Our customers are small print shops that transfer dye prints from paper to cloth and coated boards.
They need a hand-operated bench heat press for large sheets, and we want to add one to our range.

1. It presses a 700 x 500 mm print in one stroke. The cloth may be larger than the press.
2. The heat can be set up to 200 °C. No two points of the print differ by more than 12 °C.
3. The mean pressure is at least 9 kPa over the whole heated face. It holds with no hand on the press for up to 600 s. The time starts on closing and a buzzer ends it.
4. It takes work up to 12 mm thick, adjusted without tools.
5. Closing takes at most 300 N with both hands. The handle survives 400 N at either end. Loaded parts keep a margin of 1.5 on yield.
6. The paper may not slide more than 0.5 mm as the press closes, or the image ghosts.
7. For loading, the heated face gets at least 300 mm clear of the table at the front, and stays there by itself.
8. In any position it stays within 900 mm wide, 950 mm deep (without the cord) and 1,050 mm high. It weighs at most 100 kg.
9. It runs from an earthed 230 V, 16 A socket. If the control fails, the heat cuts off before the face reaches 280 °C.
10. Duty is 150 pressings a day, 250 days a year, for five years, in linty air. No oil may come near the cloth.
11. People pass behind the bench. Gaps that close there must not admit a 12 mm test finger.
12. We plan 1,000 a year at a factory cost of about €650.

We have a general metalworking shop with cutting, bending, machining, welding and painting. Regular suppliers cover castings, forgings, extrusions, mouldings, rubber, springs, fasteners and electrical parts.

---

**What the print asks for**

1. **Face.** The edges of a heated plate run cool, so I give the 700 x 500 mm print a 50 mm border. The face is 800 x 600 mm.
2. **Force.** 9 kPa on 0.48 m² is 4.3 kN. I design for 5 kN, which gives 10.4 kPa.

**Opening a large head in a small space**

3. **Rear-hinged head.** A head that swings sideways needs its own width again beside the table, and 900 mm doesn't allow that. A pull-out table adds about 600 mm in front. A head hinged at the rear stays over its own footprint. The price is a rear edge that lifts only about 45 mm, so work is loaded from the front.
4. **Two arms, 390 mm apart.** One central arm leaves 400 mm of platen overhanging each side: 6.25 N/mm x 400² / 2 = 500 N m. Two arms leave 205 mm, or 131 N m, so the platen can be light.
5. **Hinge level with the pad.** The hinge axis is 130 mm above the bench, as is the top of the pad. The face then comes down almost vertically. A hinge at arm height, 90 mm higher, would drag the paper 90 x sin 1° = 1.6 mm in the last degree. With a 12 mm board this layout drags it 0.2 mm.

**5 kN from two hands**

6. **Toggle.** A plain lever from the hinge to the handle would need 5,000 x 385 / 698 = 2,760 N. I use a 235 mm lever and 105 mm links on each arm. The link line passes 205 mm from the hinge, so the links carry 5,000 x 385 / 205 = 9.4 kN, or 2.35 kN each. One degree of lever travel before centre, the pull is 9,400 x 235 x sin 3.2° / 667 = 185 N without friction. With friction I estimate 240 to 265 N.
7. **Lock.** The knee stops 2° past centre, where a bar under each lever lands on an M8 screw in the arm. Those 2° are only 1.8 mm at the screw. Welding errors could use them up at a fixed stop, until the handle springs up, so the screws are set on each press: one turn shifts the lock by 1.4°, and a lock nut holds it. The squeezed pad and sprung frame hold it there with about 9,400 x sin 2° = 330 N.
8. **Pivots.** Pins are 12 mm, running in dry PTFE-lined bushes because of the lint and the ban on oil. Pressure is 2,350 / (12 x 8) = 24 MPa. Nuts tighten on shoulders, so they can't pinch a joint. The lower cross rod, in C45, is the most bent of them: 2,350 N x 14.5 mm / 168 mm³ = 203 MPa.
9. **Arms and frame.** The arms are 50 x 25 x 3 mm S355 tube, at about 100 MPa where the hinge plates begin and at the holes for the stop screws. Each upright is two 4 mm S235 cheeks, at about 67 MPa through the hinge hole. The rails are 70 x 70 x 4 mm tube. A 50 x 50 x 4 mm tube would bend 2.9 times as far and take up more of the toggle's short final stroke.

**Holding the head up**

10. **Gas struts.** A counterweight on the 73 mm arm tails would need about 114 N m / (9.81 x 0.073) = 159 kg. Two 1,100 N struts give 2 x 1,130 x 0.0686 = 155 N m when open, against an estimated 114 N m of weight. The tails land on the rails at 33° and are the open stop.
11. **Tail guards.** The tails land with about (155 - 114) / 0.0686 = 600 N. A folded guard closes the back of each upright and leaves slots of 7.2 and 8.2 mm.

**Thickness and a flat fit**

12. **Two M16 x 2 spindles with star knobs.** They raise the head 15 mm and lower it 5 mm from the thin-cloth setting. The thread's lead angle is about 2.5°, so it holds its setting. Guides on the lower cross rod keep the head in register and let it rock about a degree to lie flat.
13. **Pad.** It is 10 mm silicone sponge that squeezes 25% at 50 kPa, so about 0.5 mm at our pressure.

**Even heat from one socket**

14. **Platen.** Two solid 20 mm aluminium plates, for head and table, would weigh 52 kg. I cast both in A356 with ribs: a 10 mm platen plate with ribs that reach 44 mm from its face, and an 8 mm table plate. Two 1,500 W elements are cast in, drawing 3,000 / 230 = 13 A. Each makes four passes. They run to 50 mm from the front edge but 30 mm from the rear, where they have fewer turns.
15. **Growth.** An arm's fixing moves 195 x 23e-6 x 200 = 0.9 mm as the platen heats. The mounting plates allow 1.5 mm. Mica washers slow the heat on its way to the arms.
16. **Control.** A bought controller with timer and buzzer drives a solid-state relay. A switch tripped by the bar between the arms starts the time. Each heater has its own 250 °C cut-out, in case the relay sticks. One that resets itself would let a stuck relay heat again, so these are reset by hand, with the press unplugged. The cover only comes off once the head is unbolted from the arms, so it has a 12 mm hole above each button, shut by a steel plug.

**Making 1,000 a year**

- Platen and table: gravity die cast, working faces milled. This asks for draft, and for cored rings at the platen's outer rib crossings. The platen is PTFE coated.
- Rails, arms, levers: sawn stock tube, drilled, jig welded, powder coated. Pivot seats are reamed after welding.
- Cheeks, links, hinge plates, side bars: laser cut, because press tools for so many shapes would weigh on the €650 at 1,000 presses a year. The 6 mm side bars bend at 14 mm inside radius.
- Cover, box, guards: 1.2 mm sheet, laser cut and folded.
- Pivot bolts: cold headed and ground. Spindles, cross rods and handle bar: turned.
- Pad and felt: cut with a steel-rule die.
- Bought: struts, bushes, knobs, feet, plugs, fasteners, electrics.

**Assembly**

1. Weld frame, arms, levers, mounting plates, and the inner links with their spacer tubes; ream, coat, press in bushes.
2. Fit feet, table and pad.
3. Wire the platen, lay in the felt, screw on the cover, and set the head on the pad.
4. Fit spindles, knobs, mounting plates and stop screws to the arms; pin the struts to the tails.
5. Hinge the arms and bolt them to the head.
6. Prop the head open, hold each strut in with a clamp, fit its top pin, then fit the guards.
7. Fit handle and levers, then links and cross rods.
8. Fit and wire the box; set the timer switch.
9. Test earth and insulation, level the head, turn the stop screws 1.4 turns down from where they touch at dead centre and lock them, make a trial print.

**Check against the brief**

1. Print size: met, 800 x 600 mm face. Cloth larger than the press: to be checked with the rear guard of point 11.
2. Heat: setting met, 220 °C. Evenness to be tested; I estimate 192 to 201.5 °C over the print at a 200 °C setting. The extreme corners, outside the print, may be 14 °C low.
3. Mean pressure: 10.4 kPa by design, to be tested. I expect about 8 kPa at front and rear and nearly 12 in the middle. Timing met, 999 s. The lock has only 2°, set on each press with the stop screws. Whether it keeps up the pressure for 600 s with no hand on it is to be tested.
4. Thickness: met, 15 mm. The knobs are hard to reach with the handle fully up.
5. Pull: to be tested, 240 to 265 N estimated. Handle met: 136 MPa in the S355 side bars with 400 N at one end, a margin of 355 / 136 = 2.6. Yield margin: 340 / 203 = 1.67 at the lower cross rod; the mounting plate round its slot is to be tested.
6. Paper slide: to be tested, 0.2 mm by geometry.
7. Opening: met, about 360 mm with the head lowered and tilted. Staying open: missed. Two sound struts should hold the head, which is to be tested, but if one leaks, the other's 78 N m can't hold 114 N m and the hot head falls. A catch must hold it at the open stop; where it grips, and how the user frees it from the front, have to be worked out. Only the struts' damping softens the stop.
8. Space and mass: met as drawn, at 814 mm wide, 832 mm deep at mid stroke, 912 mm high when open, and 87 kg. The catch and rear guard aren't in these figures: they have 118 mm of depth and 13 kg left.
9. Supply: met, 13 A. Cut-off: to be tested, 250 °C cut-outs that stay off until they are reset by hand.
10. Duty: to be tested in lint, over 150 x 250 x 5 = 187,500 pressings. That is more than catalogue gas struts are usually rated for, so longer-lived struts or a replacement interval must be settled with the supplier. Oil: the pivots run dry, but the struts contain some; how to keep a leak off long cloth has to be worked out.
11. Rear gaps: missed. The uprights are shut, but under the arms between them, and beside them, the head's rear edge closes a gap of about 45 mm. A fixed guard must shut it off from behind over the head's full width. Its place has to be worked out, with room for long cloth and for the rear edge, which swings back by up to 50 mm.
12. Cost: not costed; parts and labour must be priced against the €650 before release. Stock tube, laser-cut plate and catalogue electrics serve it.

**What comes next**

1. Work out and draw the catch under point 7 and the rear guard under point 11 of the check against the brief; the model below has neither yet.
2. Hold its release until both are in.
3. Add their mass to the 87 kg, and check the width, depth and height again.
4. Before release, also settle the struts' life and oil leaks under point 10 and price the press under point 12.

design.py (build123d, millimetres) builds the pieces and their assembly, and ends with product, the parts list, where each made piece names the folder of its shop programs. Its other words: bodies: what moves as one, the first standing still; joins: how the copies of a body hold; joints: a tree, each at 0 in the pose drawn; after: joints that move first; holds_by: the pair that keeps a setting, or hand, or load; stops: copies that meet at the end of a range; loops: pins that close a linkage; couples: gears, screws, belts and cables; followers: pushed along until they touch; cables: drawn only; order: each copy with the way it comes from, and how far; show: about six seconds of the product at work; yearly: how many are made in a year; spec: the ratings, loads, sizes and flows of such a product; tolerances: datums, sizes and fits that matter, by piece. Part 1 of 3:

FILE: design.py
"""Twin-arm clamshell heat press, 800 x 600 mm, 230 V 3000 W, closed and locked."""
from math import acos, asin, atan2, cos, degrees, radians, tan

from build123d import *


# Base. Tube sections are width, height, wall, corner radius.
ARM_X = 195  # each linkage from the middle
FOOT_H, FOOT_Y, WELD_NUT_HOLE = 20, (-210, 450), 10.5  # the front feet stand clear of the table screws' access holes
RAIL_TUBE, RAIL_END, CAP_T = (70, 70, 4, 6), 480, 3
BASE_TUBE, FRONT_TUBE_L, FRONT_TUBE_Y = (40, 40, 2, 4), 790, -268
CROSS_TUBE_Y = 270
RAIL_START = FRONT_TUBE_Y + BASE_TUBE[0] / 2 + CAP_T
RAIL_Z, RAIL_TOP = FOOT_H + RAIL_TUBE[1] / 2, FOOT_H + RAIL_TUBE[1]
BASE_Z = RAIL_TOP - BASE_TUBE[1] / 2

# Table and head
WORK_W, WORK_D, WORK_R = 800, 600, 5
DRAFT, RIB, RIM = 2, 7, 8
TABLE_H, TABLE_PLATE = 30, 8
TABLE_BOLT_Y, TABLE_HOLE, ACCESS_D = 180, (8, 1.25, 18, 22), 14
PAD_T, PAD_SQUEEZE = 10, 0.5
PLATEN_H, PLATEN_PLATE, PLATEN_RIB_H, PLATEN_EDGE_H, PLATEN_RIB_Y = 51, 10, 44, 32, 190
MOUNT_BOSS, COVER_BOSS, MICA_T = 34, 18, 3  # stout bosses lead the risers' metal to the ribs; the cover lies on mica washers at its corners
RING_D, RING_CORE, RING_FLOOR = 28, 16, 18  # the platen's outer ribs meet in cored rings, so that no heavy crossing is left
MOUNT_MICA_D, MOUNT_MICA_T = 24, 5  # these stand through the cover, so that the platen bolts leave it free
HEATER_D, HEATER_Z, HEATER_X, HEATER_TOP = 8, 9, 150, 26
HEATER_AT, HEATER_Y, HEATER_END = 200, 250, 270  # for an even face the heaters run nearer the rear edge, where they have one turn to the front's two
SEAT_H, CUTOUT_X, CUTOUT_Y, CUTOUT_PITCH = 14, 95, 240, 24  # the cut-outs' seats are low enough to feed through the plate
POST_H, SENSOR_Y, EARTH_Y, BLOCK_Y, BEAD_H = 20, 120, 215, 260, 5
FELT_T, FELT_R, FELT_HOLE = 10, 5, MOUNT_BOSS + 4
SHEET, SHEET_R, SEAM = 1.2, 1.2, 0.4
COVER_W, COVER_D, COVER_H = 814, 614, 50
COVER_SCREW_X, COVER_SCREW_Y, RESET_HOLE = 384, 284, 12  # plugged holes lead to the cut-outs' reset buttons
HARNESS_Z, NOTCH_W, NOTCH_Z = 30, 60, 13  # gland, and the notch in the rim that keeps clear of it
MOUNT, MOUNT_T, MOUNT_PITCH = 135, 6, 105
GROWTH, CORNER_GROWTH = 1.5, 2  # room for the hot platen at each arm and at each corner
FACE_Z = RAIL_TOP + TABLE_H + PAD_T - PAD_SQUEEZE
COVER_TOP = FACE_Z + PLATEN_H + MICA_T + SHEET
MOUNT_Z = FACE_Z + PLATEN_H + MOUNT_MICA_T
MOUNT_TOP = MOUNT_Z + MOUNT_T

# Linkage. Points are (y, z) in the side view.
ARM_TUBE, ARM_Z, ARM_NOSE, ARM_END = (50, 25, 3, 4), 220, -29, 350
LEVER_TUBE, LEVER_L, LEVER_NOSE, LEVER_HEEL, LEVER_SLOPE = (40, 30, 2.5, 4), 235, 18, 16, 22
LINK_L, LINK_W, LINK_T = 105, 24, 5
PAST_CENTRE, OPEN = 2, 33  # degrees: the knee when locked, the arms when open
BAR_W, BAR_T, BAR_EYE, BAR_L, BAR_RISE, BAR_BOW = 25, 6, 30, 444, 0.5, 50
BAR_BENDS, BAR_R = (70, 108, 152, 420), 14  # ahead of the knee; inside radius for 6 mm S355
HANDLE_D, GRIP_BORE, GRIP_D, GRIP_WAIST, GRIP_RING, GRIP_BAYS = 20, 19, 35, 31, 18, 4
HANDLE_HOLE = (6, 1, 18, 22)  # thread, pitch, tapped, drilled
BORE, FLANGE_T, FLANGED_L, BUSH_L = 14, 1, 9, 12  # H7 seats for ISO 3547 PTFE-lined bushes 12 x 14
BOSS_D, BOSS_L, ARM_BOSS_D, PIN_HOLE = 22, 65, 18, 12.2
ROD_D, JOURNAL = 12, 11.95  # rods and pivot bolts are 12 f7 once plated
END_D, END_PITCH, ROD_END, BOLT_END, END_WASHER = 10, 1.5, 17, 14, 2.5  # M10 ends; each nut is tightened on a shoulder
WELD_FIT = 0.2  # play of a tube in the hole that it is welded into
WELD_BEVEL = 2  # round each end of the arm boss: the weld fills it and is ground flush, since the guides slide over it
SPACER_D, SPACER_BORE = 16, 13
GUIDE_T, SLOT_W = 3, 12.8  # the slot lets the head rock a degree to lie flat
GUIDE_BACK = 8  # a guide's top ends this far behind the rod, so that the side bars pass it with the head raised and hot
RAISE, LOWER = 15, 5  # travel of the head on the arms
STOP_D, STOP_L, STOP_AT = 10, 36, 165  # a bar under each lever, this far ahead of its pivot, lands on an M8 screw in the arm
STOP_NUT_D, STOP_NUT_L = 14, 28  # the screw's nut stands 3 proud of the arm, for its weld
HINGE, HINGE_T, TIE, TIE_D = Vector(385, 130), 5, Vector(342, 118), 20
TAIL_L, TAIL_R, TAIL_ACCESS = 73, 15, 14
UPRIGHT_T, UPRIGHT_GAP, UPRIGHT_FRONT, UPRIGHT_BACK, UPRIGHT_NOSE = 4, 70, 365, 490, 15
WEB_FOOT, WEB_TOP = 160, 326
GUARD_H, GUARD_D, GUARD_PLAY, GUARD_SCREW_Y, GUARD_PITCH = 140, 53, 1, 472, 50
GUARD_BACK, GUARD_Z = UPRIGHT_BACK + SHEET_R + SHEET, (RAIL_TOP + WEB_FOOT) / 2
CROSS_PLATE_H, CROSS_PLATE_T, CROSS_PLATE_Z, BOX_SCREW_X = 40, 5, 240, 119
PIN = Vector(32, ARM_Z)
KNEE = PIN + Vector(LINK_L, 0).rotate(Axis.Z, LEVER_SLOPE - PAST_CENTRE)
PIVOT = KNEE + Vector(LEVER_L, 0).rotate(Axis.Z, LEVER_SLOPE)
HANDLE = KNEE + Vector(-BAR_L, 0).rotate(Axis.Z, -BAR_RISE)
TAIL_OPEN = HINGE + Vector(TAIL_L, 0).rotate(Axis.Z, -degrees(asin((HINGE.Y - RAIL_TOP - TAIL_R) / TAIL_L)))  # on the rail
TAIL = HINGE + (TAIL_OPEN - HINGE).rotate(Axis.Z, OPEN)
STOP = PIVOT - Vector(STOP_AT, STOP_AT * tan(radians(LEVER_SLOPE)) + (LEVER_TUBE[1] + STOP_D) / 2 / cos(radians(LEVER_SLOPE)))  # the middle of the stop bar
REACH = PIVOT - HINGE - (PIN - HINGE).rotate(Axis.Z, -OPEN)  # from the lower pin to the lever's pivot when open
LEVER_OPEN = LEVER_SLOPE - degrees(atan2(REACH.Y, REACH.X)) + degrees(acos((LEVER_L**2 + REACH.length**2 - LINK_L**2) / (2 * LEVER_L * REACH.length)))
UPRIGHT_W = UPRIGHT_GAP + 2 * UPRIGHT_T
LINK_GAP = ARM_TUBE[0] + 2 * GUIDE_T + 4 * GROWTH
LINK_OUT = ARM_X + LINK_GAP / 2 + LINK_T
HANDLE_L, TIE_L = 2 * (ARM_X - BAR_T), 2 * (ARM_X + ARM_TUBE[0] / 2 + HINGE_T + 3)
ROD_SHANK, BOLT_SHANK = 2 * LINK_OUT + 1, UPRIGHT_W + 1  # links and cheeks bear on plain shank
ROD_L, BOLT_L, SPACER_L = ROD_SHANK + 2 * ROD_END, BOLT_SHANK + BOLT_END, 2 * (ARM_X - LINK_GAP / 2 - LINK_T)
KNEE_W = LEVER_TUBE[0] + 2 * BAR_T
RUN_OUT = 1.5 * END_PITCH

# Pressure spindles: M16 x 2
SPINDLE_D, SPINDLE_PITCH, SPINDLE_L = 16, 2, 55
SPIGOT_D, SPIGOT_L, SPIGOT_HOLE = 10, 8.5, (6, 1, 14, 18)
SHANK_D, SHANK_L, KNOB_SCREW_Z = 12, 20, 8
NUT_D, NUT_L = 24, 23  # short of the arm's underside, to let the thrust washer in
KNOB_D, KNOB_H, HUB_D, HUB_H = 48, 36, 23, 17
SPINDLE_Z = MOUNT_TOP + 2

# Gas struts
STRUT_FREE, STRUT_STROKE, STRUT_EYE, STRUT_PIN_D, STRUT_HOLE = 204, 50, 10, 10, 10.2
STRUT_SPARE = 3.5  # stroke left at the open stop, so that the tails land before a short strut tops out; 5 is left when shut
STRUT_TOP = TAIL_OPEN + (0, STRUT_FREE - STRUT_SPARE)
STRUT_L = (TAIL - STRUT_TOP).length
STRUT_TURN = degrees(atan2((TAIL - STRUT_TOP).Y, (TAIL - STRUT_TOP).X))
EYE_SPACER_D, EYE_SPACER_BORE = 14, 11
CLIP_GROOVE, CLIP_W, PIN_PLAY = 8, 1.05, 0.5  # for DIN 6799 E-clips, size 8
TAIL_W = ARM_TUBE[0] + 2 * HINGE_T
TOP_PIN_L, TOP_CLIPS = UPRIGHT_W + 2, UPRIGHT_GAP / 2 - PIN_PLAY - CLIP_W  # its clips lie inside the cheeks
TAIL_PIN_L, TAIL_CLIPS = TAIL_W + 6, TAIL_W / 2 + PIN_PLAY
TOP_SPACER_L, TAIL_SPACER_L = 27.5, 19

# Control box
BOX_W, BOX_Y, BOX_Z, BOX_FRONT, BOX_PANEL, BOX_SLOPE = 304, 372, 168, 139, 100, 20
BOX_D, BOX_LIP, BACK_SCREW_X = 120, 20, 120
CONTROLLER_X, BREAKER_X, BREAKER_SCREW = -48, 68, 30
BREAKER_DEPTH, BREAKER_W = 44, 36  # shoulder to rail of a two-pole DIN 43880 breaker
SINK_AT, SINK_W, SINK_D, SINK_H, SINK_BASE, SINK_SCREW = (-116, 42), 60, 32, 100, 10, 20
SINK_HOLE, RELAY_PITCH = (4, 0.7, 11, 14), 47.6
GLAND_X, GLAND_Y = (0, 50, 100), 85  # harness, cord, timer lead
EARTH_X, EARTH_STUD_Y, BLOCK_AT = (0, 30, 90, 120), 45, (60, 62)  # a stud each for harness, cord, timer lead and back; mains terminals
FRAME_EARTH, COVER_EARTH = Vector(420, 108), (60, COVER_D / 2, -12)
SWITCH_AT, SWITCH_HOLES = Vector(355.4, 93.1), ((11.1, 5.15), (-11.1, -5.15))  # V3 microswitch
SWITCH_PLATE_T, SWITCH_SLOTS, SWITCH_SET = 4, ((25, 4), (39, 4)), 2
RIDGE = Vector(0, BOX_FRONT) + Vector(BOX_PANEL, 0).rotate(Axis.Z, BOX_SLOPE)
BOX_REAR = RIDGE.Y - (BOX_D - RIDGE.X) * tan(radians(30))
PANEL = Location((0, 0, BOX_FRONT), (BOX_SLOPE, 0, 0)) * Pos(0, BOX_PANEL / 2)
CLINCH_HOLE, GLAND_HOLE = 5.4, 16.2

SIDES = (-1, 1)
LINKAGES, HEATERS = (-ARM_X, ARM_X), (-HEATER_AT, HEATER_AT)
UP, DOWN = (Align.CENTER, Align.CENTER, Align.MIN), (Align.CENTER, Align.CENTER, Align.MAX)
FLIP = Rot(180, 0, 0)
MOUNT_BOLTS = [(x + i * MOUNT_PITCH / 2, j * MOUNT_PITCH / 2) for x in LINKAGES for i in SIDES for j in SIDES]
RINGS = [(x, PLATEN_RIB_Y if y > 0 else -PLATEN_RIB_Y) for x, y in MOUNT_BOLTS]
COVER_SCREWS = [(i * COVER_SCREW_X, j * COVER_SCREW_Y) for i in SIDES for j in SIDES]
TABLE_BOLTS = [(x, j * TABLE_BOLT_Y) for x in LINKAGES for j in SIDES]
HEATER_ENDS = [(x + i * HEATER_X, HEATER_END) for x in HEATERS for i in SIDES]
CUTOUT_SCREWS = [(i * CUTOUT_X + j * CUTOUT_PITCH / 2, CUTOUT_Y) for i in SIDES for j in SIDES]
PLATEN_HOLES = [(MOUNT_BOLTS, PLATEN_H, (10, 1.5, 21, 26)), (COVER_SCREWS, PLATEN_H, (6, 1, 14, 18)), ([(0, SENSOR_Y)], POST_H, (6, 1, 11, 14)),
                ([(0, EARTH_Y), (0, BLOCK_Y)], POST_H, (4, 0.7, 11, 14)), (CUTOUT_SCREWS, SEAT_H, (3, 0.5, 8, 10))]  # places, top, (thread, pitch, tapped, drilled)
FELT_HOLES = [(0, 0), *[(x, 0) for x in LINKAGES], *MOUNT_BOLTS]
CHEEK_HOLES = [(HINGE, PIN_HOLE), (PIVOT, PIN_HOLE), (STRUT_TOP, STRUT_HOLE)]
CHEEK_TAPS = [*[SWITCH_AT + slot for slot in SWITCH_SLOTS], FRAME_EARTH]
GUARD_SCREWS = [Vector(GUARD_SCREW_Y, GUARD_Z + side * GUARD_PITCH / 2) for side in SIDES]
BACK_SCREWS = [(i * BACK_SCREW_X, z) for i in SIDES for z in (BOX_LIP - 8, BOX_REAR - BOX_LIP + 8)]
SINK_SCREWS = [(SINK_AT[0] + i * SINK_SCREW, SINK_AT[1]) for i in SIDES]


# ---------------------------------------------------------------- shared features
def tube(section, start, end):
    """A length of rectangular tube along y."""
    w, h, wall, r = section
    with BuildPart() as p:
        with BuildSketch(Plane.XZ.offset(-end)):
            RectangleRounded(w, h, r)
            RectangleRounded(w - 2 * wall, h - 2 * wall, r - wall, mode=Mode.SUBTRACT)
        extrude(amount=end - start)
    return p.part


def round_bar(d, length, bore=0, edge=0):
    """A bar or tube along z, about its middle."""
    with BuildPart() as p:
        Cylinder(d / 2, length)
        if edge:
            chamfer(p.edges().filter_by(GeomType.CIRCLE), edge)
        if bore:
            Hole(bore / 2)
    return p.part


def bush_seat(d, length, lead_in):
    """A tube that takes a bush at each end."""
    with BuildPart() as p:
        add(round_bar(d, length, BORE))
        chamfer(p.edges().filter_by(GeomType.CIRCLE).group_by(SortBy.RADIUS)[0], lead_in)
    return p.part


def folded(points, thickness, radius):
    """The section of a bent sheet, from the corners of its middle line."""
    with BuildSketch() as s:
        with BuildLine():
            FilletPolyline(*points, radius=radius + thickness / 2)
        trace(line_width=thickness)
    return s.sketch


def ribbed(height, plate, ribs_x, ribs_y):
    """A cast plate lying on its working face, with drafted pockets between rim and ribs."""
    def bays(half, ribs):
        walls = [RIM - half, *[rib + side * RIB / 2 for rib in sorted(ribs) for side in SIDES], half - RIM]
        return list(zip(walls[::2], walls[1::2]))

    with BuildPart(mode=Mode.PRIVATE) as pockets:
        with BuildSketch(Plane.XY.offset(height)):
            for x0, x1 in bays(WORK_W / 2, ribs_x):
                for y0, y1 in bays(WORK_D / 2, ribs_y):
                    with Locations(((x0 + x1) / 2, (y0 + y1) / 2)):
                        RectangleRounded(x1 - x0, y1 - y0, 6)
        extrude(amount=plate - height, taper=DRAFT)
        fillet(pockets.edges().group_by(Axis.Z)[0], 3)
    with BuildPart() as p:
        with BuildSketch():
            RectangleRounded(WORK_W, WORK_D, WORK_R)
        extrude(amount=height, taper=DRAFT)
        add(pockets.part, mode=Mode.SUBTRACT)
    return p.part


def flared(half, top, floor, draft):
    """Half the section of a boss or ridge, with a fillet that runs out in the floor."""
    foot, z = half + (top - floor) * tan(radians(draft)), floor - 0.1
    with BuildSketch() as s:
        Polygon((0, z - 1), (foot + 4, z - 1), (foot + 4, z), (foot, z), (half, top), (0, top), align=None)
        fillet(s.vertices().sort_by_distance((foot, z, 0))[0], 2.5)
    return s.sketch


def boss(d, top, floor):
    with BuildPart() as p:
        with BuildSketch(Plane.XZ):
            add(flared(d / 2, top, floor, DRAFT))
        revolve(axis=Axis.Z)
    return p.part


def tapped(d, pitch, thread, drilled):
    """The room of a blind tapped hole, down from z = 0."""
    core = (d - pitch) / 2
    with BuildPart() as p:
        with BuildSketch(Plane.XZ):
            Polygon((0, 0), (0, -drilled - 0.6 * core), (core, -drilled), (core, -thread), (d / 2, -thread), (d / 2, 0), align=None)
        revolve(axis=Axis.Z)
    return p.part


# ---------------------------------------------------------------- frame
def make_rail():
    with BuildPart() as p:
        add(tube(RAIL_TUBE, RAIL_START, RAIL_END))
        with Locations((0, -TABLE_BOLT_Y), (0, TABLE_BOLT_Y)):
            Hole(9 / 2)
            Cylinder(ACCESS_D / 2, RAIL_TUBE[1], align=DOWN, mode=Mode.SUBTRACT)  # lets the table screw's head in
        with Locations(*[(0, y) for y in FOOT_Y]):
            Cylinder(WELD_NUT_HOLE / 2, RAIL_TUBE[1], align=DOWN, mode=Mode.SUBTRACT)  # for the feet's DIN 929 M8 nuts
    return p.part


def make_rail_cap():
    with BuildPart() as p:
        with BuildSketch():
            RectangleRounded(*RAIL_TUBE[:2], RAIL_TUBE[3])
        extrude(amount=CAP_T)
    return p.part


def make_front_tube():
    return tube(BASE_TUBE, -FRONT_TUBE_L / 2, FRONT_TUBE_L / 2)


def make_cross_tube():
    half = ARM_X - RAIL_TUBE[0] / 2
    with BuildPart() as p:
        add(tube(BASE_TUBE, -half, half))
        Cylinder(5 / 2, BASE_TUBE[1], align=DOWN, mode=Mode.SUBTRACT)  # vent for welding
    return p.part


def cheek_plate(taps):
    """Two cheeks straddle each rail; their noses carry the lever."""
    foot, toe, nose, top = RAIL_TOP - 40, UPRIGHT_FRONT - 37, PIVOT.X - UPRIGHT_NOSE, PIVOT.Y + UPRIGHT_NOSE
    with BuildPart() as p:
        with BuildSketch() as s:
            Polygon((toe, foot), (UPRIGHT_BACK, foot), (UPRIGHT_BACK, WEB_TOP + 1), (PIVOT.X + 4, top), (nose, top), (nose, PIVOT.Y - 10),
                    (UPRIGHT_FRONT, PIVOT.Y - 75), (UPRIGHT_FRONT, RAIL_TOP + 24), (toe, RAIL_TOP - 6), align=None)
            fillet(s.vertices().filter_by(lambda v: v.X < UPRIGHT_BACK and v.Y > foot), 12)
            fillet(s.vertices().group_by(Axis.X)[-1], 5)
            with Locations(TAIL_OPEN):
                Circle(TAIL_ACCESS / 2, mode=Mode.SUBTRACT)  # the tail pin comes out through it
        extrude(amount=UPRIGHT_T / 2, both=True)
        for point, d in CHEEK_HOLES:
            with Locations(point):
                Hole(d / 2)
        with Locations(*taps):
            Hole(4 / 2)
    return p.part


def make_cheek():
    return cheek_plate(GUARD_SCREWS)  # M4 for the tail guard


def make_switch_cheek():
    return cheek_plate(CHEEK_TAPS)  # M4 for the switch plate and the earth lead


def make_switch_plate():
    """Carries the timer switch; its slots set the point at which the arm tie trips it."""
    with BuildPart() as p:
        with BuildSketch() as s:
            Polygon((-16, -11), (46, -11), (46, 13), (5, 13), (-16, 1), align=None)
            fillet(s.vertices(), 3)
            with Locations(*SWITCH_SLOTS):
                SlotCenterToCenter(2 * SWITCH_SET, 4.5, rotation=90, mode=Mode.SUBTRACT)
        extrude(amount=SWITCH_PLATE_T)
        with Locations(*SWITCH_HOLES):
            Hole(3 / 2)  # M3
    return p.part


def make_web():
    with BuildPart() as p:  # closes the back of an upright; below it the tail pin is reached
        Box(UPRIGHT_GAP, WEB_TOP - WEB_FOOT, UPRIGHT_T, align=(Align.CENTER, Align.MIN, Align.MIN))
    return p.part


def make_tail_guard():
    """Wraps the back of an upright: it shuts the window under the web and the tail pin's hole in each cheek."""
    seat, free = (UPRIGHT_W + SHEET) / 2, -(UPRIGHT_W + SHEET) / 2 - GUARD_PLAY  # one leg is screwed flat on the outer cheek
    with BuildPart() as p:
        with BuildSketch(Plane.XZ):
            add(folded([(free, GUARD_D), (free, SHEET / 2), (seat, SHEET / 2), (seat, GUARD_D)], SHEET, SHEET_R))
        extrude(amount=GUARD_H / 2, both=True)
        fillet(p.edges().filter_by(Axis.X).group_by(Axis.Z)[-1], 5)
        with Locations(*[Location((seat, side * GUARD_PITCH / 2, GUARD_BACK - GUARD_SCREW_Y), (0, 90, 0)) for side in SIDES]):
            Hole(5 / 2, SHEET)
    return p.part


def make_cross_plate():
    with BuildPart() as p:
        Box(2 * ARM_X - UPRIGHT_W, CROSS_PLATE_H, CROSS_PLATE_T, align=UP)
        with GridLocations(2 * BOX_SCREW_X, 0, 2, 1):
            Hole(5 / 2)
    return p.part


def table_casting():
    with BuildPart() as p:  # ribs
        add(ribbed(TABLE_H, TABLE_PLATE, (-ARM_X, 0, ARM_X), (-TABLE_BOLT_Y, 0, TABLE_BOLT_Y)))
        with Locations((0, 0), *TABLE_BOLTS):
            add(boss(26, TABLE_H, TABLE_PLATE))
    return p.part


def make_table():
    with BuildPart() as p:
        add(table_casting())
        with Locations(*[(x, y, TABLE_H) for x, y in TABLE_BOLTS]):
            add(tapped(*TABLE_HOLE), mode=Mode.SUBTRACT)
    return p.part


def make_pad():
    with BuildPart() as p:
        with BuildSketch():
            RectangleRounded(WORK_W, WORK_D, WORK_R)
        extrude(amount=PAD_T)
    return p.part

# ---------------------------------------------------------------- arms
def make_arm():
    with BuildPart() as p:
        add(tube(ARM_TUBE, ARM_NOSE, ARM_END))
        Hole((NUT_D + WELD_FIT) / 2)
        with Locations((0, STOP.X)):
            Hole((STOP_NUT_D + WELD_FIT) / 2)
        with Locations(*[Location((side * ARM_TUBE[0] / 2, PIN.X, 0), (0, side * 90, 0)) for side in SIDES]):
            CounterSinkHole((ARM_BOSS_D + WELD_FIT) / 2, (ARM_BOSS_D + WELD_FIT) / 2 + WELD_BEVEL, ARM_TUBE[0] / 2, 90)
    return p.part


def make_arm_boss():
    return bush_seat(ARM_BOSS_D, ARM_TUBE[0], FLANGE_T / 2)

def make_hinge_plate():
    """Cranks the arm down to its hinge; the tail takes the strut and is the open stop."""
    tie, tail, z, half = TIE - HINGE, TAIL - HINGE, ARM_Z - HINGE.Y, ARM_TUBE[1] / 2 - ARM_TUBE[3]
    front, end = COVER_D / 2 + 12 - HINGE.X, ARM_END - HINGE.X
    with BuildPart() as p:
        with BuildSketch() as s:
            Polygon((end - 80, z + half), (end - 80, z - half), (front - 14, z - half), (front, z - half - 14), (front, tie.Y - 18), (0, tie.Y - 18),
                    tail + (-8, -12), tail + (0, TAIL_R), (end + 10, z + half), align=None)
            fillet(s.vertices().filter_by(lambda v: v.X <= 0), 6)
            with Locations(tail):
                Circle(TAIL_R)
                Circle(STRUT_HOLE / 2, mode=Mode.SUBTRACT)
            Circle((BOSS_D + WELD_FIT) / 2, mode=Mode.SUBTRACT)
            with Locations(tie):
                Circle((TIE_D + WELD_FIT) / 2, mode=Mode.SUBTRACT)
        extrude(amount=HINGE_T / 2, both=True)
    return p.part


def make_arm_tie():
    return round_bar(TIE_D, TIE_L)


def make_pivot_boss():
    return bush_seat(BOSS_D, BOSS_L, FLANGE_T)


def make_pivot_bolt():
    """A shoulder bolt with a hexagon head."""
    with BuildPart() as p:
        add(hexagon(*HEXAGON[ROD_D][:2]))
        Cylinder(JOURNAL / 2, BOLT_SHANK, align=DOWN)
        Cylinder(END_D / 2, BOLT_L, align=DOWN)
        chamfer(p.edges().sort_by(Axis.Z)[0], 1)
    return p.part


def make_spindle_nut():
    return round_bar(NUT_D, NUT_L, SPINDLE_D)


def make_stop_nut():
    return round_bar(STOP_NUT_D, STOP_NUT_L, 8)


def strut_pin(length, clips):
    with BuildPart() as p:
        add(round_bar(STRUT_PIN_D, length, edge=0.5))
        with Locations(*[(0, 0, side * (clips + CLIP_W / 2)) for side in SIDES]):
            add(round_bar(STRUT_PIN_D + 2, CLIP_W, CLIP_GROOVE), mode=Mode.SUBTRACT)
    return p.part


def make_top_pin():
    return strut_pin(TOP_PIN_L, TOP_CLIPS)


def make_tail_pin():
    return strut_pin(TAIL_PIN_L, TAIL_CLIPS)


def make_top_spacer():
    return round_bar(EYE_SPACER_D, TOP_SPACER_L, EYE_SPACER_BORE)


def make_tail_spacer():
    return round_bar(EYE_SPACER_D, TAIL_SPACER_L, EYE_SPACER_BORE)


# ---------------------------------------------------------------- levers, handle and links
def make_lever():
    with BuildPart() as p:
        add(tube(LEVER_TUBE, -LEVER_L - LEVER_NOSE, LEVER_HEEL))
        with Locations(Rot(0, 90, 0)):
            Hole((BOSS_D + WELD_FIT) / 2)
        with Locations(Location((0, -LEVER_L, 0), (0, 90, 0))):
            Hole(BORE / 2)
    return p.part


def make_stop_bar():
    return round_bar(STOP_D, STOP_L)


def make_side_bar():
    """From the knee it bows round the knob and meets its partner at the handle."""
    root, tip, end = (LEVER_TUBE[0] + BAR_T) / 2, BAR_T / 2, BAR_L + BAR_W / 2
    with BuildPart() as p:
        with BuildSketch():
            add(folded([(root, BAR_EYE), *[(x, -y) for x, y in zip((root, BAR_BOW, BAR_BOW, tip), BAR_BENDS)], (tip, -end)], BAR_T, BAR_R))
        extrude(amount=BAR_EYE, both=True)
        with BuildSketch(Plane.YZ) as side:
            Rectangle(end, BAR_W, align=(Align.MAX, Align.CENTER))
            fillet(side.vertices().group_by(Axis.X)[0], 3)
            Circle(BAR_EYE / 2)
            with Locations((-BAR_L, 0)):
                Circle(6.6 / 2, mode=Mode.SUBTRACT)
        extrude(amount=2 * BAR_BOW, mode=Mode.INTERSECT)
        with Locations(Plane.YZ.offset(KNEE_W / 2)):
            CounterSinkHole(BORE / 2, BORE / 2 + FLANGE_T, BAR_T, 90)
    return p.part


def make_handle_bar():
    with BuildPart() as p:
        add(round_bar(HANDLE_D, HANDLE_L, edge=1))
        with Locations(Pos(0, 0, HANDLE_L / 2), FLIP * Pos(0, 0, HANDLE_L / 2)):
            add(tapped(*HANDLE_HOLE), mode=Mode.SUBTRACT)
    return p.part


def grip_section():
    """Four barrels, each between two flat bands."""
    bay, crest, waist, bore, ramp = HANDLE_L / GRIP_BAYS, GRIP_D / 2, GRIP_WAIST / 2, GRIP_BORE / 2, 2.5
    with BuildSketch() as s:
        with BuildLine():
            for z in (k * bay for k in range(GRIP_BAYS)):
                ThreePointArc((waist, z + GRIP_RING), (crest, z + bay / 2), (waist, z + bay - GRIP_RING))
                for start in (z, z + bay - GRIP_RING):
                    Polyline((waist, start), (crest, start + ramp), (crest, start + GRIP_RING - ramp), (waist, start + GRIP_RING))
            Polyline((waist, HANDLE_L), (bore, HANDLE_L), (bore, 0), (waist, 0))
        make_face()
        fillet(s.vertices().filter_by(lambda v: 1 < v.Y < HANDLE_L - 1), 2.2)
    return s.sketch


def make_grip():
    with BuildPart() as p:
        with BuildSketch(Plane.XZ):
            add(grip_section())
        revolve(axis=Axis.Z)
    return p.part


def make_link():
    with BuildPart() as p:
        with BuildSketch():
            SlotCenterToCenter(LINK_L, LINK_W)
        extrude(amount=LINK_T / 2, both=True)
        with GridLocations(LINK_L, 0, 2, 1):
            Hole(PIN_HOLE / 2)
    return p.part


def make_cross_rod():
    with BuildPart() as p:
        add(round_bar(END_D, ROD_L, edge=1))
        Cylinder(JOURNAL / 2, ROD_SHANK)
    return p.part


def make_rod_spacer():
    return round_bar(SPACER_D, SPACER_L, SPACER_BORE)


# ---------------------------------------------------------------- head
def make_spindle():
    """The shoulder at z = 0 pushes the head down; a screw and washer in the spigot lift it."""
    with BuildPart() as p:
        Cylinder(SPIGOT_D / 2, SPIGOT_L, align=DOWN)
        Cylinder(SPINDLE_D / 2, SPINDLE_L, align=UP)
        Cylinder(SHANK_D / 2, SPINDLE_L + SHANK_L, align=UP)
        rims = p.edges().filter_by(GeomType.CIRCLE)
        chamfer(rims.group_by(SortBy.RADIUS)[-1], 1.3)
        rims = p.edges().filter_by(GeomType.CIRCLE).sort_by(Axis.Z)
        chamfer([rims[0], rims[-1]], 0.5)
        with Locations(Pos(0, 0, -SPIGOT_L) * FLIP):
            add(tapped(*SPIGOT_HOLE), mode=Mode.SUBTRACT)
        with Locations(Location((0, 0, SPINDLE_L + KNOB_SCREW_Z), (0, 90, 0))):
            Hole(4 / 2)  # M4 for the knob's cross screw
    return p.part


def make_mounting_plate():
    with BuildPart() as p:
        with BuildSketch():
            RectangleRounded(MOUNT, MOUNT, 8)
            SlotCenterToCenter(2 * GROWTH, SPIGOT_D + 0.5, mode=Mode.SUBTRACT)
        extrude(amount=MOUNT_T)
        with GridLocations(MOUNT_PITCH, MOUNT_PITCH, 2, 2):
            Hole(11 / 2)
    return p.part


def make_guide():
    """Stands beside the arm; its slot rides on the lower cross rod and limits the head's travel."""
    z = ARM_Z - MOUNT_TOP
    with BuildPart() as p:
        with BuildSketch() as s:
            Polygon((-22, 0), (PIN.X + 20, 0), (PIN.X + GUIDE_BACK, z + LOWER + 12), (PIN.X - 12, z + LOWER + 12), (PIN.X - 20, 17), (-22, 17), align=None)
            fillet(s.vertices().filter_by(lambda v: v.Y > 0), 9)
            with Locations((PIN.X, z + (LOWER - RAISE) / 2)):
                SlotOverall(RAISE + LOWER + JOURNAL, SLOT_W, rotation=90, mode=Mode.SUBTRACT)
        extrude(amount=GUIDE_T / 2, both=True)
    return p.part


def heater_run(z):
    x = MOUNT_PITCH / 2
    return [(-HEATER_X, HEATER_END, z), (-HEATER_X, -HEATER_Y, z), (-x, -HEATER_Y, z), (-x, HEATER_END, z),
            (x, HEATER_END, z), (x, -HEATER_Y, z), (HEATER_X, -HEATER_Y, z), (HEATER_X, HEATER_END, z)]


def make_heater():
    """Sheathed element in four passes, with its ends turned up."""
    with BuildPart() as p:
        with BuildLine() as path:
            FilletPolyline((-HEATER_X, HEATER_END, HEATER_TOP), *heater_run(HEATER_Z), (HEATER_X, HEATER_END, HEATER_TOP), radius=[12, *[30] * 6, 12])
        with BuildSketch(Plane.XY.offset(HEATER_TOP)):
            with Locations((-HEATER_X, HEATER_END)):
                Circle(HEATER_D / 2)
        sweep(path=path.wire())
    return p.part


def platen_casting():
    with BuildPart(mode=Mode.PRIVATE) as ridge:  # the metal over a heater
        with BuildLine() as path:
            FilletPolyline(*heater_run(HEATER_Z), radius=30)
        with BuildSketch(Plane((-HEATER_X, HEATER_END, 0), (1, 0, 0), (0, -1, 0))):
            add(flared(HEATER_D, HEATER_Z + HEATER_D + 1, PLATEN_PLATE, 20))
            mirror(about=Plane.YZ)
        sweep(path=path.wire())
    with BuildPart(mode=Mode.PRIVATE) as core:  # the hollow of a ring
        with BuildSketch(Plane.XY.offset(PLATEN_RIB_H)):
            Circle(RING_CORE / 2)
        extrude(amount=RING_FLOOR - PLATEN_RIB_H, taper=DRAFT)
        fillet(core.edges().group_by(Axis.Z)[0], 3)
    with BuildPart() as p:  # ribs and bosses
        add(ribbed(PLATEN_RIB_H, PLATEN_PLATE, {x for x, y in MOUNT_BOLTS}, [side * y for side in SIDES for y in (MOUNT_PITCH / 2, PLATEN_RIB_Y)]))
        with BuildSketch(Plane.YZ):  # the ribs fall away toward front and back, where the wires cross them
            Polygon((PLATEN_RIB_Y + 20, PLATEN_RIB_H), (WORK_D / 2 - 2 * RIM, PLATEN_EDGE_H), (WORK_D / 2, PLATEN_EDGE_H), (WORK_D / 2, PLATEN_RIB_H), align=None)
            mirror(about=Plane.YZ)
        extrude(amount=WORK_W / 2, both=True, mode=Mode.SUBTRACT)
        with Locations(*[(x, 0) for x in HEATERS]):
            add(ridge.part)
        for d, top, places in ((MOUNT_BOSS, PLATEN_H, [(0, 0), *MOUNT_BOLTS]), (COVER_BOSS, PLATEN_H, COVER_SCREWS), (RING_D, PLATEN_RIB_H, RINGS), (28, HEATER_TOP - 4, HEATER_ENDS),
                               (38, SEAT_H, [(side * CUTOUT_X, CUTOUT_Y) for side in SIDES]), (22, POST_H, [(0, y) for y in (SENSOR_Y, EARTH_Y, BLOCK_Y)])):
            with Locations(*places):
                add(boss(d, top, PLATEN_PLATE))
        with Locations(*RINGS):
            add(core.part, mode=Mode.SUBTRACT)
        with BuildSketch(Plane.XZ.offset(-WORK_D / 2)):  # the harness comes in through the rim
            with Locations((0, PLATEN_EDGE_H)):
                Trapezoid(NOTCH_W, PLATEN_EDGE_H - NOTCH_Z, 80, rotation=180, align=(Align.CENTER, Align.MIN))
        extrude(amount=2 * RIM, mode=Mode.SUBTRACT)
    return p.part


def make_platen():
    with BuildPart() as p:
        add(platen_casting())
        with Locations(*[(x, 0) for x in HEATERS]):
            add(make_heater(), mode=Mode.SUBTRACT)
        for places, z, hole in PLATEN_HOLES:
            with Locations(*[(x, y, z) for x, y in places]):
                add(tapped(*hole), mode=Mode.SUBTRACT)
    return p.part


def felt_outline():
    with BuildSketch() as s:
        Rectangle(WORK_W, WORK_D)
        with Locations(*COVER_SCREWS):
            Rectangle(36, 36, mode=Mode.SUBTRACT)
        with Locations((0, WORK_D / 2)):
            Rectangle(2 * CUTOUT_X + 50, 170, mode=Mode.SUBTRACT)  # open over the wiring
            Rectangle(FELT_HOLE, WORK_D - 2 * SENSOR_Y + FELT_HOLE, mode=Mode.SUBTRACT)
            with GridLocations(WORK_W, 0, 2, 1):  # and over the outer heater terminals
                Rectangle(WORK_W - 2 * (HEATER_AT + HEATER_X) + FELT_HOLE, WORK_D - 2 * HEATER_END + FELT_HOLE, mode=Mode.SUBTRACT)
    return s.sketch


def make_insulation():
    with BuildPart() as p:
        with BuildSketch() as s:
            add(felt_outline())
            fillet(s.vertices(), FELT_R)
            with Locations(*FELT_HOLES):
                Circle(FELT_HOLE / 2, mode=Mode.SUBTRACT)
        extrude(amount=FELT_T)
    return p.part


def make_cover():
    """A folded tray; its top is z = 0."""
    x, y, bend = (COVER_W - SHEET) / 2, (COVER_D - SHEET) / 2, SHEET + SHEET_R
    with BuildPart() as p:
        for plane, half, length in ((Plane.XZ, x, COVER_D), (Plane.YZ, y, COVER_W)):
            with BuildSketch(plane):
                add(folded([(-half, -COVER_H), (-half, -SHEET / 2), (half, -SHEET / 2), (half, -COVER_H)], SHEET, SHEET_R))
            extrude(amount=length / 2 - bend, both=True)
        with BuildSketch(Plane.XY.offset(-bend)):  # the skirts run on to close the corners
            with GridLocations(0, 2 * y, 1, 2):
                Rectangle(COVER_W, SHEET)
            with GridLocations(2 * x, 0, 2, 1):
                Rectangle(SHEET, COVER_D - 2 * (SHEET + SEAM))
        extrude(amount=bend - COVER_H)
        for d, places in ((MOUNT_MICA_D + 2 * GROWTH, MOUNT_BOLTS), (26, [(x, 0) for x in LINKAGES]), (RESET_HOLE, [(side * CUTOUT_X, CUTOUT_Y) for side in SIDES])):
            with Locations(*places):
                Hole(d / 2)
        with BuildSketch():  # the corner screws move outward as the platen heats
            with Locations(*[Location(corner, degrees(atan2(corner[1], corner[0]))) for corner in COVER_SCREWS]):
                SlotCenterToCenter(2 * CORNER_GROWTH, 6.6)
        extrude(amount=-SHEET, mode=Mode.SUBTRACT)
        for d, place in ((GLAND_HOLE, (0, COVER_D / 2, FACE_Z + HARNESS_Z - COVER_TOP)), (4, COVER_EARTH)):  # gland and earth stud
            with Locations(Location(place, (-90, 0, 0))):
                Hole(d / 2, SHEET)
    return p.part


# ---------------------------------------------------------------- control box
def make_box():
    """Panel, floor and sides fold back from the front; the origin is the middle of its lower front edge."""
    half, bend = BOX_W / 2, SHEET + SHEET_R
    with BuildSketch() as outline:
        Polygon((0, 0), (BOX_D, 0), (BOX_D, BOX_REAR), RIDGE, (0, BOX_FRONT), align=None)
        fillet(outline.vertices(), bend)
    with BuildPart() as p:
        with BuildSketch(Plane.YZ):
            add(outline.sketch)
            offset(outline.sketch, -SHEET, mode=Mode.SUBTRACT)
            with Locations((BOX_D, BOX_REAR / 2)):
                Rectangle(10, BOX_REAR - 2 * BOX_LIP, mode=Mode.SUBTRACT)
        extrude(amount=half - SHEET - SEAM, both=True)
        with GridLocations(BOX_W, 0, 2, 1):
            Box(2 * bend, 2 * bend + 2, 2 * BOX_FRONT + 10, mode=Mode.SUBTRACT)  # corner reliefs
        with BuildSketch(Plane.XY.offset(bend)):
            add(folded([(side * (half - SHEET / 2), y) for side, y in ((-1, 10), (-1, SHEET / 2), (1, SHEET / 2), (1, 10))], SHEET, SHEET_R))
        extrude(amount=BOX_FRONT - 2 * bend)
        with BuildSketch(Plane.YZ.offset(-half), Plane.YZ.offset(half - SHEET)):
            add(outline.sketch)
            Rectangle(2 * bend, 2 * BOX_FRONT + 10, mode=Mode.SUBTRACT)
        extrude(amount=SHEET)
        with BuildSketch(Plane(PANEL)):
            with Locations((CONTROLLER_X, 0)):
                Rectangle(68.3, 68.3)  # IEC 61554 cut-out for a 72 x 72 instrument
            with Locations((BREAKER_X, 0)):
                Rectangle(BREAKER_W + 0.6, 45.6)  # DIN 43880 nose
                with GridLocations(2 * BREAKER_SCREW, 0, 2, 1):
                    Circle(4.5 / 2)
        extrude(amount=-SHEET, mode=Mode.SUBTRACT)
        with BuildSketch():  # floor: glands, earth studs, heat sink and its air inlet
            for d, places in ((GLAND_HOLE, [(x, GLAND_Y) for x in GLAND_X]), (4, [(x, EARTH_STUD_Y) for x in EARTH_X]), (4.5, SINK_SCREWS)):
                with Locations(*places):
                    Circle(d / 2)
            with Locations((SINK_AT[0], SINK_AT[1] - 18)):
                with GridLocations(11.5, 0, 5, 1):
                    SlotOverall(20, 4, rotation=90)
        extrude(amount=SHEET, mode=Mode.SUBTRACT)
        with Locations(*[Location((side * BOX_SCREW_X, 0, CROSS_PLATE_Z - BOX_Z), (90, 0, 0)) for side in SIDES],
                       *[Location((x, BOX_D, z), (-90, 0, 0)) for x, z in BACK_SCREWS]):
            Hole(CLINCH_HOLE / 2, SHEET)
        with Locations(Location((BLOCK_AT[0], 0, BLOCK_AT[1]), (90, 0, 0))):
            Hole(4 / 2, SHEET)  # flush stud for the terminal block
    return p.part


def make_box_back():
    with BuildPart() as p:
        with BuildSketch():
            with Locations((0, BOX_REAR / 2)):
                RectangleRounded(BOX_W, BOX_REAR - 2, 3)
                Circle(4 / 2, mode=Mode.SUBTRACT)  # earth stud
            with Locations(*BACK_SCREWS):
                Circle(5 / 2, mode=Mode.SUBTRACT)
            with Locations((0, BOX_REAR / 2)):
                with GridLocations(20, BOX_REAR - 2 * BOX_LIP - 40, 13, 2):
                    SlotOverall(30, 4, rotation=90, mode=Mode.SUBTRACT)  # vents
        extrude(amount=SHEET)
    return p.part


def make_breaker_bracket():
    """A stirrup as wide as a 35 mm rail, which holds the breaker up to the panel."""
    x, top, floor, end = BREAKER_W / 2 + SHEET_R + SHEET / 2, -SHEET / 2, -BREAKER_DEPTH - SHEET / 2, BREAKER_SCREW + 8
    with BuildPart() as p:
        with BuildSketch(Plane.XZ):
            add(folded([(-end, top), (-x, top), (-x, floor), (x, floor), (x, top), (end, top)], SHEET, SHEET_R))
        extrude(amount=35 / 2, both=True)
        with GridLocations(2 * BREAKER_SCREW, 0, 2, 1):
            Hole(CLINCH_HOLE / 2)
    return p.part

def sink_section():
    with BuildSketch() as s:
        Rectangle(SINK_W, SINK_BASE)
        with GridLocations((SINK_W - 2.5) / 5, 0, 6, 1):
            Rectangle(2.5, SINK_D - SINK_BASE / 2, align=(Align.CENTER, Align.MAX))
    return s.sketch


def make_heat_sink():
    with BuildPart() as p:
        extrude(sink_section(), SINK_H)
        with Locations(*[Pos(side * SINK_SCREW, 0) * FLIP for side in SIDES]):
            add(tapped(*SINK_HOLE), mode=Mode.SUBTRACT)
        with Locations(*[Location((0, 0, (SINK_H + side * RELAY_PITCH) / 2), (90, 0, 0)) for side in SIDES]):
            Hole(4 / 2)  # M4 for the relay
    return p.part


# ---------------------------------------------------------------- standard parts
HEXAGON = {4: (7, 2.8, 3.2), 8: (13, 5.3, 6.8), 10: (16, 6.4, 8.4), 12: (18, 7.5, 10.8)}  # across flats, head, nut
PAN_HEAD = {3: (5.6, 2.4), 4: (8, 3.1), 6: (12, 4.6)}
CAP_HEAD = {6: (10, 5), 8: (13, 6)}  # across, key
WASHER = {4: (4.1, 7.6, 0.9), 6: (6.4, 18, 1.6), 10: (10.5, 20, 2)}


def hexagon(flats, height, bore=0):
    with BuildPart() as p:
        Cylinder(0.58 * flats, height, align=UP)
        chamfer(p.edges().filter_by(GeomType.CIRCLE), 0.06 * flats)
        with BuildSketch():
            RegularPolygon(flats / 2, 6, major_radius=False)
        extrude(amount=height, mode=Mode.INTERSECT)
        if bore:
            Hole(bore / 2)
    return p.part

def make_bolt(d, length):
    with BuildPart() as p:
        add(hexagon(*HEXAGON[d][:2]))
        Cylinder(d / 2, length, align=DOWN)
    return p.part


def make_nut(d):
    flats, _, height = HEXAGON[d]
    return hexagon(flats, height, d)


def make_lock_nut():
    with BuildPart() as p:
        Cone(8, 6.5, 11.4, align=UP)
        add(make_nut(END_D))
        Hole(END_D / 2)
    return p.part


def make_weld_nut():
    with BuildPart() as p:
        add(hexagon(14, 5.6))
        Cylinder(10.4 / 2, 0.9, align=DOWN)
        Hole(8 / 2)
    return p.part


def make_washer(bore, outside, thickness):
    with BuildPart() as p:
        Cylinder(outside / 2, thickness, align=UP)
        Hole(bore / 2)
    return p.part


def make_flanged_bush():
    with BuildPart() as p:
        Cylinder(BORE / 2, FLANGED_L - FLANGE_T, align=DOWN)
        chamfer(p.edges().sort_by(Axis.Z)[0], 0.4)
        Cylinder(20 / 2, FLANGE_T, align=UP)
        Hole(ROD_D / 2)
    return p.part


def make_arm_bush():
    with BuildPart() as p:
        Cylinder(BORE / 2, BUSH_L, align=UP)
        Hole(ROD_D / 2)
        chamfer(p.edges().filter_by(GeomType.CIRCLE), 0.2)
        with Locations((0, -BORE / 2)):
            Box(0.2, BORE, 3 * BUSH_L, mode=Mode.SUBTRACT)  # its joint
    return p.part


def make_pan_screw(d, length):
    across, height = PAN_HEAD[d]
    with BuildPart() as p:
        Cylinder(across / 2, height, align=UP)
        fillet(p.edges().sort_by(Axis.Z)[-1], 0.55 * height)
        Cylinder(d / 2, length, align=DOWN)
        with Locations((0, 0, height)):
            with PolarLocations(0, 2, angular_range=180):
                Box(0.9 * d, 0.2 * d, height, mode=Mode.SUBTRACT)
    return p.part


def make_cap_screw(d, length):
    across, key = CAP_HEAD[d]
    with BuildPart() as p:
        Cylinder(across / 2, d, align=UP)
        chamfer(p.edges().sort_by(Axis.Z)[-1], 0.5)
        Cylinder(d / 2, length, align=DOWN)
        with BuildSketch(Plane.XY.offset(d)):
            RegularPolygon(key / 2, 6, major_radius=False)
        extrude(amount=-0.55 * d, mode=Mode.SUBTRACT)
    return p.part


def make_clinch_nut():
    with BuildPart() as p:
        Cylinder(7.9 / 2, 2, align=UP)
        Cylinder(CLINCH_HOLE / 2, 0.9, align=DOWN)
        Hole(4 / 2)
    return p.part


def make_clip():
    with BuildPart() as p:
        Cylinder(16 / 2, 1, align=UP)
        Hole(CLIP_GROOVE / 2)
        with Locations((8, 0)):
            Box(16, 6.6, 4, mode=Mode.SUBTRACT)
    return p.part


def make_stud():
    with BuildPart() as p:
        Cylinder(4 / 2, 12, align=UP)
    return p.part


def make_lug():
    with BuildPart() as p:
        Cylinder(8 / 2, 0.8, align=UP)
        with Locations((7, 0)):
            Box(10, 4, 0.8, align=UP)
        with Locations((10.5, 0)):
            Box(7, 4, 3.5, align=UP)
        Hole(4.3 / 2)
    return p.part


def make_plug(section, head, depth):
    w, h, wall, r = section
    with BuildPart() as p:
        with BuildSketch():
            RectangleRounded(w, h, r)
        extrude(amount=head)
        fillet(p.edges().group_by(Axis.Z)[-1], head / 2)
        with BuildSketch():
            RectangleRounded(w - 2 * wall, h - 2 * wall, r - wall)
            Rectangle(w - 2 * wall - 4, h - 2 * wall - 4, mode=Mode.SUBTRACT)
        extrude(amount=-depth)
    return p.part


def make_foot():
    with BuildPart() as p:
        Cone(33.6 / 2, 40 / 2, FOOT_H, align=DOWN)
        fillet(p.edges().sort_by(Axis.Z)[0], 2)
        Cylinder(8 / 2, 23, align=UP)
    return p.part


def make_knob():
    with BuildPart() as p:
        with BuildSketch(Plane.XY.offset(HUB_H)) as star:
            Circle(KNOB_D / 2 + 1)
            with PolarLocations(0.8 * KNOB_D, 6, start_angle=30):
                Circle(0.38 * KNOB_D, mode=Mode.SUBTRACT)
            fillet(star.vertices(), 3)
        extrude(amount=KNOB_H - HUB_H)
        fillet(p.edges().group_by(Axis.Z)[-1], 2.5)
        Cylinder(HUB_D / 2, HUB_H, align=UP)
        Cylinder(SHANK_D / 2 + 0.05, SHANK_L + 1, align=UP, mode=Mode.SUBTRACT)
        with Locations(Location((HUB_D / 2 - 1, 0, KNOB_SCREW_Z), (0, 90, 0))):
            Cylinder(4.2 / 2, 8, align=DOWN, mode=Mode.SUBTRACT)
            Cylinder(9 / 2, 2, align=UP, mode=Mode.SUBTRACT)
    return p.part


def strut_eye():
    with BuildPart() as p:
        Cylinder(18 / 2, STRUT_EYE)
        with Locations((12, 0)):
            Box(24, 12, STRUT_EYE)
        Hole(STRUT_HOLE / 2)
    return p.part


def make_strut_tube():
    with BuildPart() as p:
        with Locations(Location((24, 0, 0), (0, 90, 0))):
            Cylinder(22 / 2, 103, align=UP)
        fillet(p.edges().filter_by(GeomType.CIRCLE), 3)
        with Locations(Location((127, 0, 0), (0, 90, 0))):
            Hole(10.2 / 2, 97)
        add(strut_eye())
    return p.part


def make_strut_rod():
    with BuildPart() as p:
        with Locations(Location((24, 0, 0), (0, 90, 0))):
            Cylinder(10 / 2, 98, align=UP)
        add(strut_eye())
    return p.part


def make_gland():
    with BuildPart() as p:
        Cylinder(16 / 2, 20, align=UP)
        fillet(p.edges().sort_by(Axis.Z)[-1], 2)
        Cylinder(16 / 2, 6, align=DOWN)
        with Locations((0, 0, 0), (0, 0, 7)):
            add(hexagon(18, 5))
        Hole(10 / 2)
    return p.part


def make_elbow_gland():
    """Its outlet points along -x."""
    with BuildPart() as p:
        Cylinder(16 / 2, 23, align=UP)
        fillet(p.edges().sort_by(Axis.Z)[-1], 4)
        Cylinder(16 / 2, 6, align=DOWN)
        add(hexagon(18, 3))
        with Locations(Location((0, 0, 14), (0, -90, 0))):
            Cylinder(15 / 2, 30, align=UP)
            with Locations((0, 0, 18)):
                add(hexagon(18, 8))
            Cylinder(10 / 2, 30, align=UP, mode=Mode.SUBTRACT)
        with Locations((0, 0, 19.5)):
            Cylinder(11 / 2, 26, align=DOWN, mode=Mode.SUBTRACT)
    return p.part


# ---------------------------------------------------------------- bought electrics
def make_heater_terminal():
    """The cold pin, with the fixed nut that holds its bead."""
    with BuildPart() as p:
        Cylinder(4 / 2, BEAD_H + 9, align=UP)
        with Locations((0, 0, BEAD_H)):
            add(hexagon(7, 3))
    return p.part


def make_terminal_block():
    """Two poles that run along y, with the fixing screw between them."""
    with BuildPart() as p:
        Box(34, 26, 18, align=UP)
        with Locations((0, 0, 4)):
            Box(12, 26, 14, align=UP, mode=Mode.SUBTRACT)
        Hole(4.5 / 2)
        with Locations(*[(side * 11.5, end * 6, 18) for side in SIDES for end in SIDES]):
            Hole(6 / 2, 4)
    return p.part


def make_cutout():
    with BuildPart() as p:
        with BuildSketch():
            SlotOverall(32, 8)
        extrude(amount=0.9)
        Cylinder(16 / 2, 13, align=UP)
        Cylinder(5 / 2, 17, align=UP)  # reset button
        with GridLocations(0, 12, 1, 2):
            Box(6.3, 0.8, 22, align=UP)
        with GridLocations(CUTOUT_PITCH, 0, 2, 1):
            Hole(3.4 / 2)
    return p.part


def make_reset_plug():
    """Snaps into the cover above a cut-out's button."""
    with BuildPart() as p:
        Cylinder(16 / 2, 1, align=UP)
        Cylinder(RESET_HOLE / 2, 5, align=DOWN)
        Cylinder(RESET_HOLE / 2 - 0.5, 5, align=DOWN, mode=Mode.SUBTRACT)
    return p.part


def make_thermocouple():
    with BuildPart() as p:
        add(hexagon(10, 5))
        Cylinder(6 / 2, 9, align=DOWN)
        Cylinder(4 / 2, 14, align=UP)
    return p.part


def make_controller():
    with BuildPart() as p:
        Box(72, 72, 3, align=UP)
        chamfer(p.edges().group_by(Axis.Z)[-1], 0.8)
        with Locations((0, 8, 3)):
            Box(58, 46, 1, mode=Mode.SUBTRACT)  # display window
        Box(67.4, 67.4, 70, align=DOWN)
        with Locations((0, 0, -70)):
            add(make_controller_terminals(), mode=Mode.SUBTRACT)
    return p.part


def make_controller_clamp():
    with BuildPart() as p:
        Box(72, 72, 10, align=DOWN)
        Box(67.4, 67.4, 10, align=DOWN, mode=Mode.SUBTRACT)
    return p.part


def make_controller_terminals():
    with BuildPart() as p:
        with GridLocations(56, 12, 2, 4):
            Cylinder(3, 6)
            with Locations((0, 0, 3)):
                Box(8, 8, 1, align=UP)  # its foot lies in a pocket of the case
    return p.part


def make_digits():
    """A row of three seven-segment digits."""
    with BuildPart() as p:
        with BuildSketch():
            with GridLocations(13, 0, 3, 1):
                Rectangle(8.5, 12.5)
            with GridLocations(13, 5.5, 3, 2):
                Rectangle(5.5, 4, mode=Mode.SUBTRACT)
        extrude(amount=0.3)
    return p.part


def make_lamps():
    """The indicators on both sides of the digits."""
    with BuildPart() as p:
        with BuildSketch():
            with GridLocations(48, 10, 2, 4):
                SlotOverall(4.5, 3)
        extrude(amount=0.3)
    return p.part


def make_keys(count):
    with BuildPart() as p:
        with BuildSketch():
            with GridLocations(17, 0, count, 1):
                RectangleRounded(12.5, 9, 2)
        extrude(amount=0.8)
    return p.part


def make_breaker():
    """z = 0 is its shoulder."""
    with BuildPart() as p:
        Box(BREAKER_W, 78, BREAKER_DEPTH + 5, align=DOWN)
        Box(BREAKER_W, 45, 5, align=UP)
        with Locations((0, 0, -BREAKER_DEPTH)):
            Box(BREAKER_W, 35.2, 5, align=DOWN, mode=Mode.SUBTRACT)  # groove for the 35 mm rail
        with GridLocations(BREAKER_W / 2, 0, 2, 1):
            Cylinder(9, 10, rotation=(0, 90, 0), mode=Mode.SUBTRACT)  # room for the toggles
        with Locations((0, 0, 5)):
            Box(0.8, 45, 1, mode=Mode.SUBTRACT)  # seam between the poles
    return p.part


def make_breaker_toggle():
    with BuildPart() as p:
        with GridLocations(BREAKER_W / 2, 0, 2, 1):
            Cylinder(8.9, 9.8, rotation=(0, 90, 0))
            Box(9.8, 5, 16, align=UP)
        with Locations((0, 0, 16)):
            Box(BREAKER_W, 6, 6)
    return p.part


def make_relay():
    with BuildPart() as p:
        Box(60, 45, 23, align=UP)
        with Locations((0, 0, 3)):
            with GridLocations(RELAY_PITCH + 6, 0, 2, 1):
                Box(16, 10, 20, align=UP, mode=Mode.SUBTRACT)
        with GridLocations(RELAY_PITCH, 0, 2, 1):
            Hole(4.5 / 2)
        with GridLocations(RELAY_PITCH, 25.4, 2, 2):
            Cylinder(3.5, 25, align=UP)  # terminals
    return p.part


def make_switch():
    """V3 microswitch; x points to the roller."""
    with BuildPart() as p:
        Box(27.8, 15.9, 10.3, align=UP)
        with Locations(*[(-11.5, 8.2, z) for z in (1.2, 9.1)]):
            Box(3, 2, 2.4)
        with Locations((-11.5, 8.2, 5.15)):
            Cylinder(0.8, 8.3, mode=Mode.SUBTRACT)
        with Locations(*[(-x, y) for x, y in SWITCH_HOLES]):
            Hole(3.1 / 2)
        with Locations((-9, -11.5, 5.15)):
            Box(0.5, 9, 4.8)
        with Locations((17.4, -1.5, 5.15)):
            Box(9, 0.5, 4.8)
    return p.part
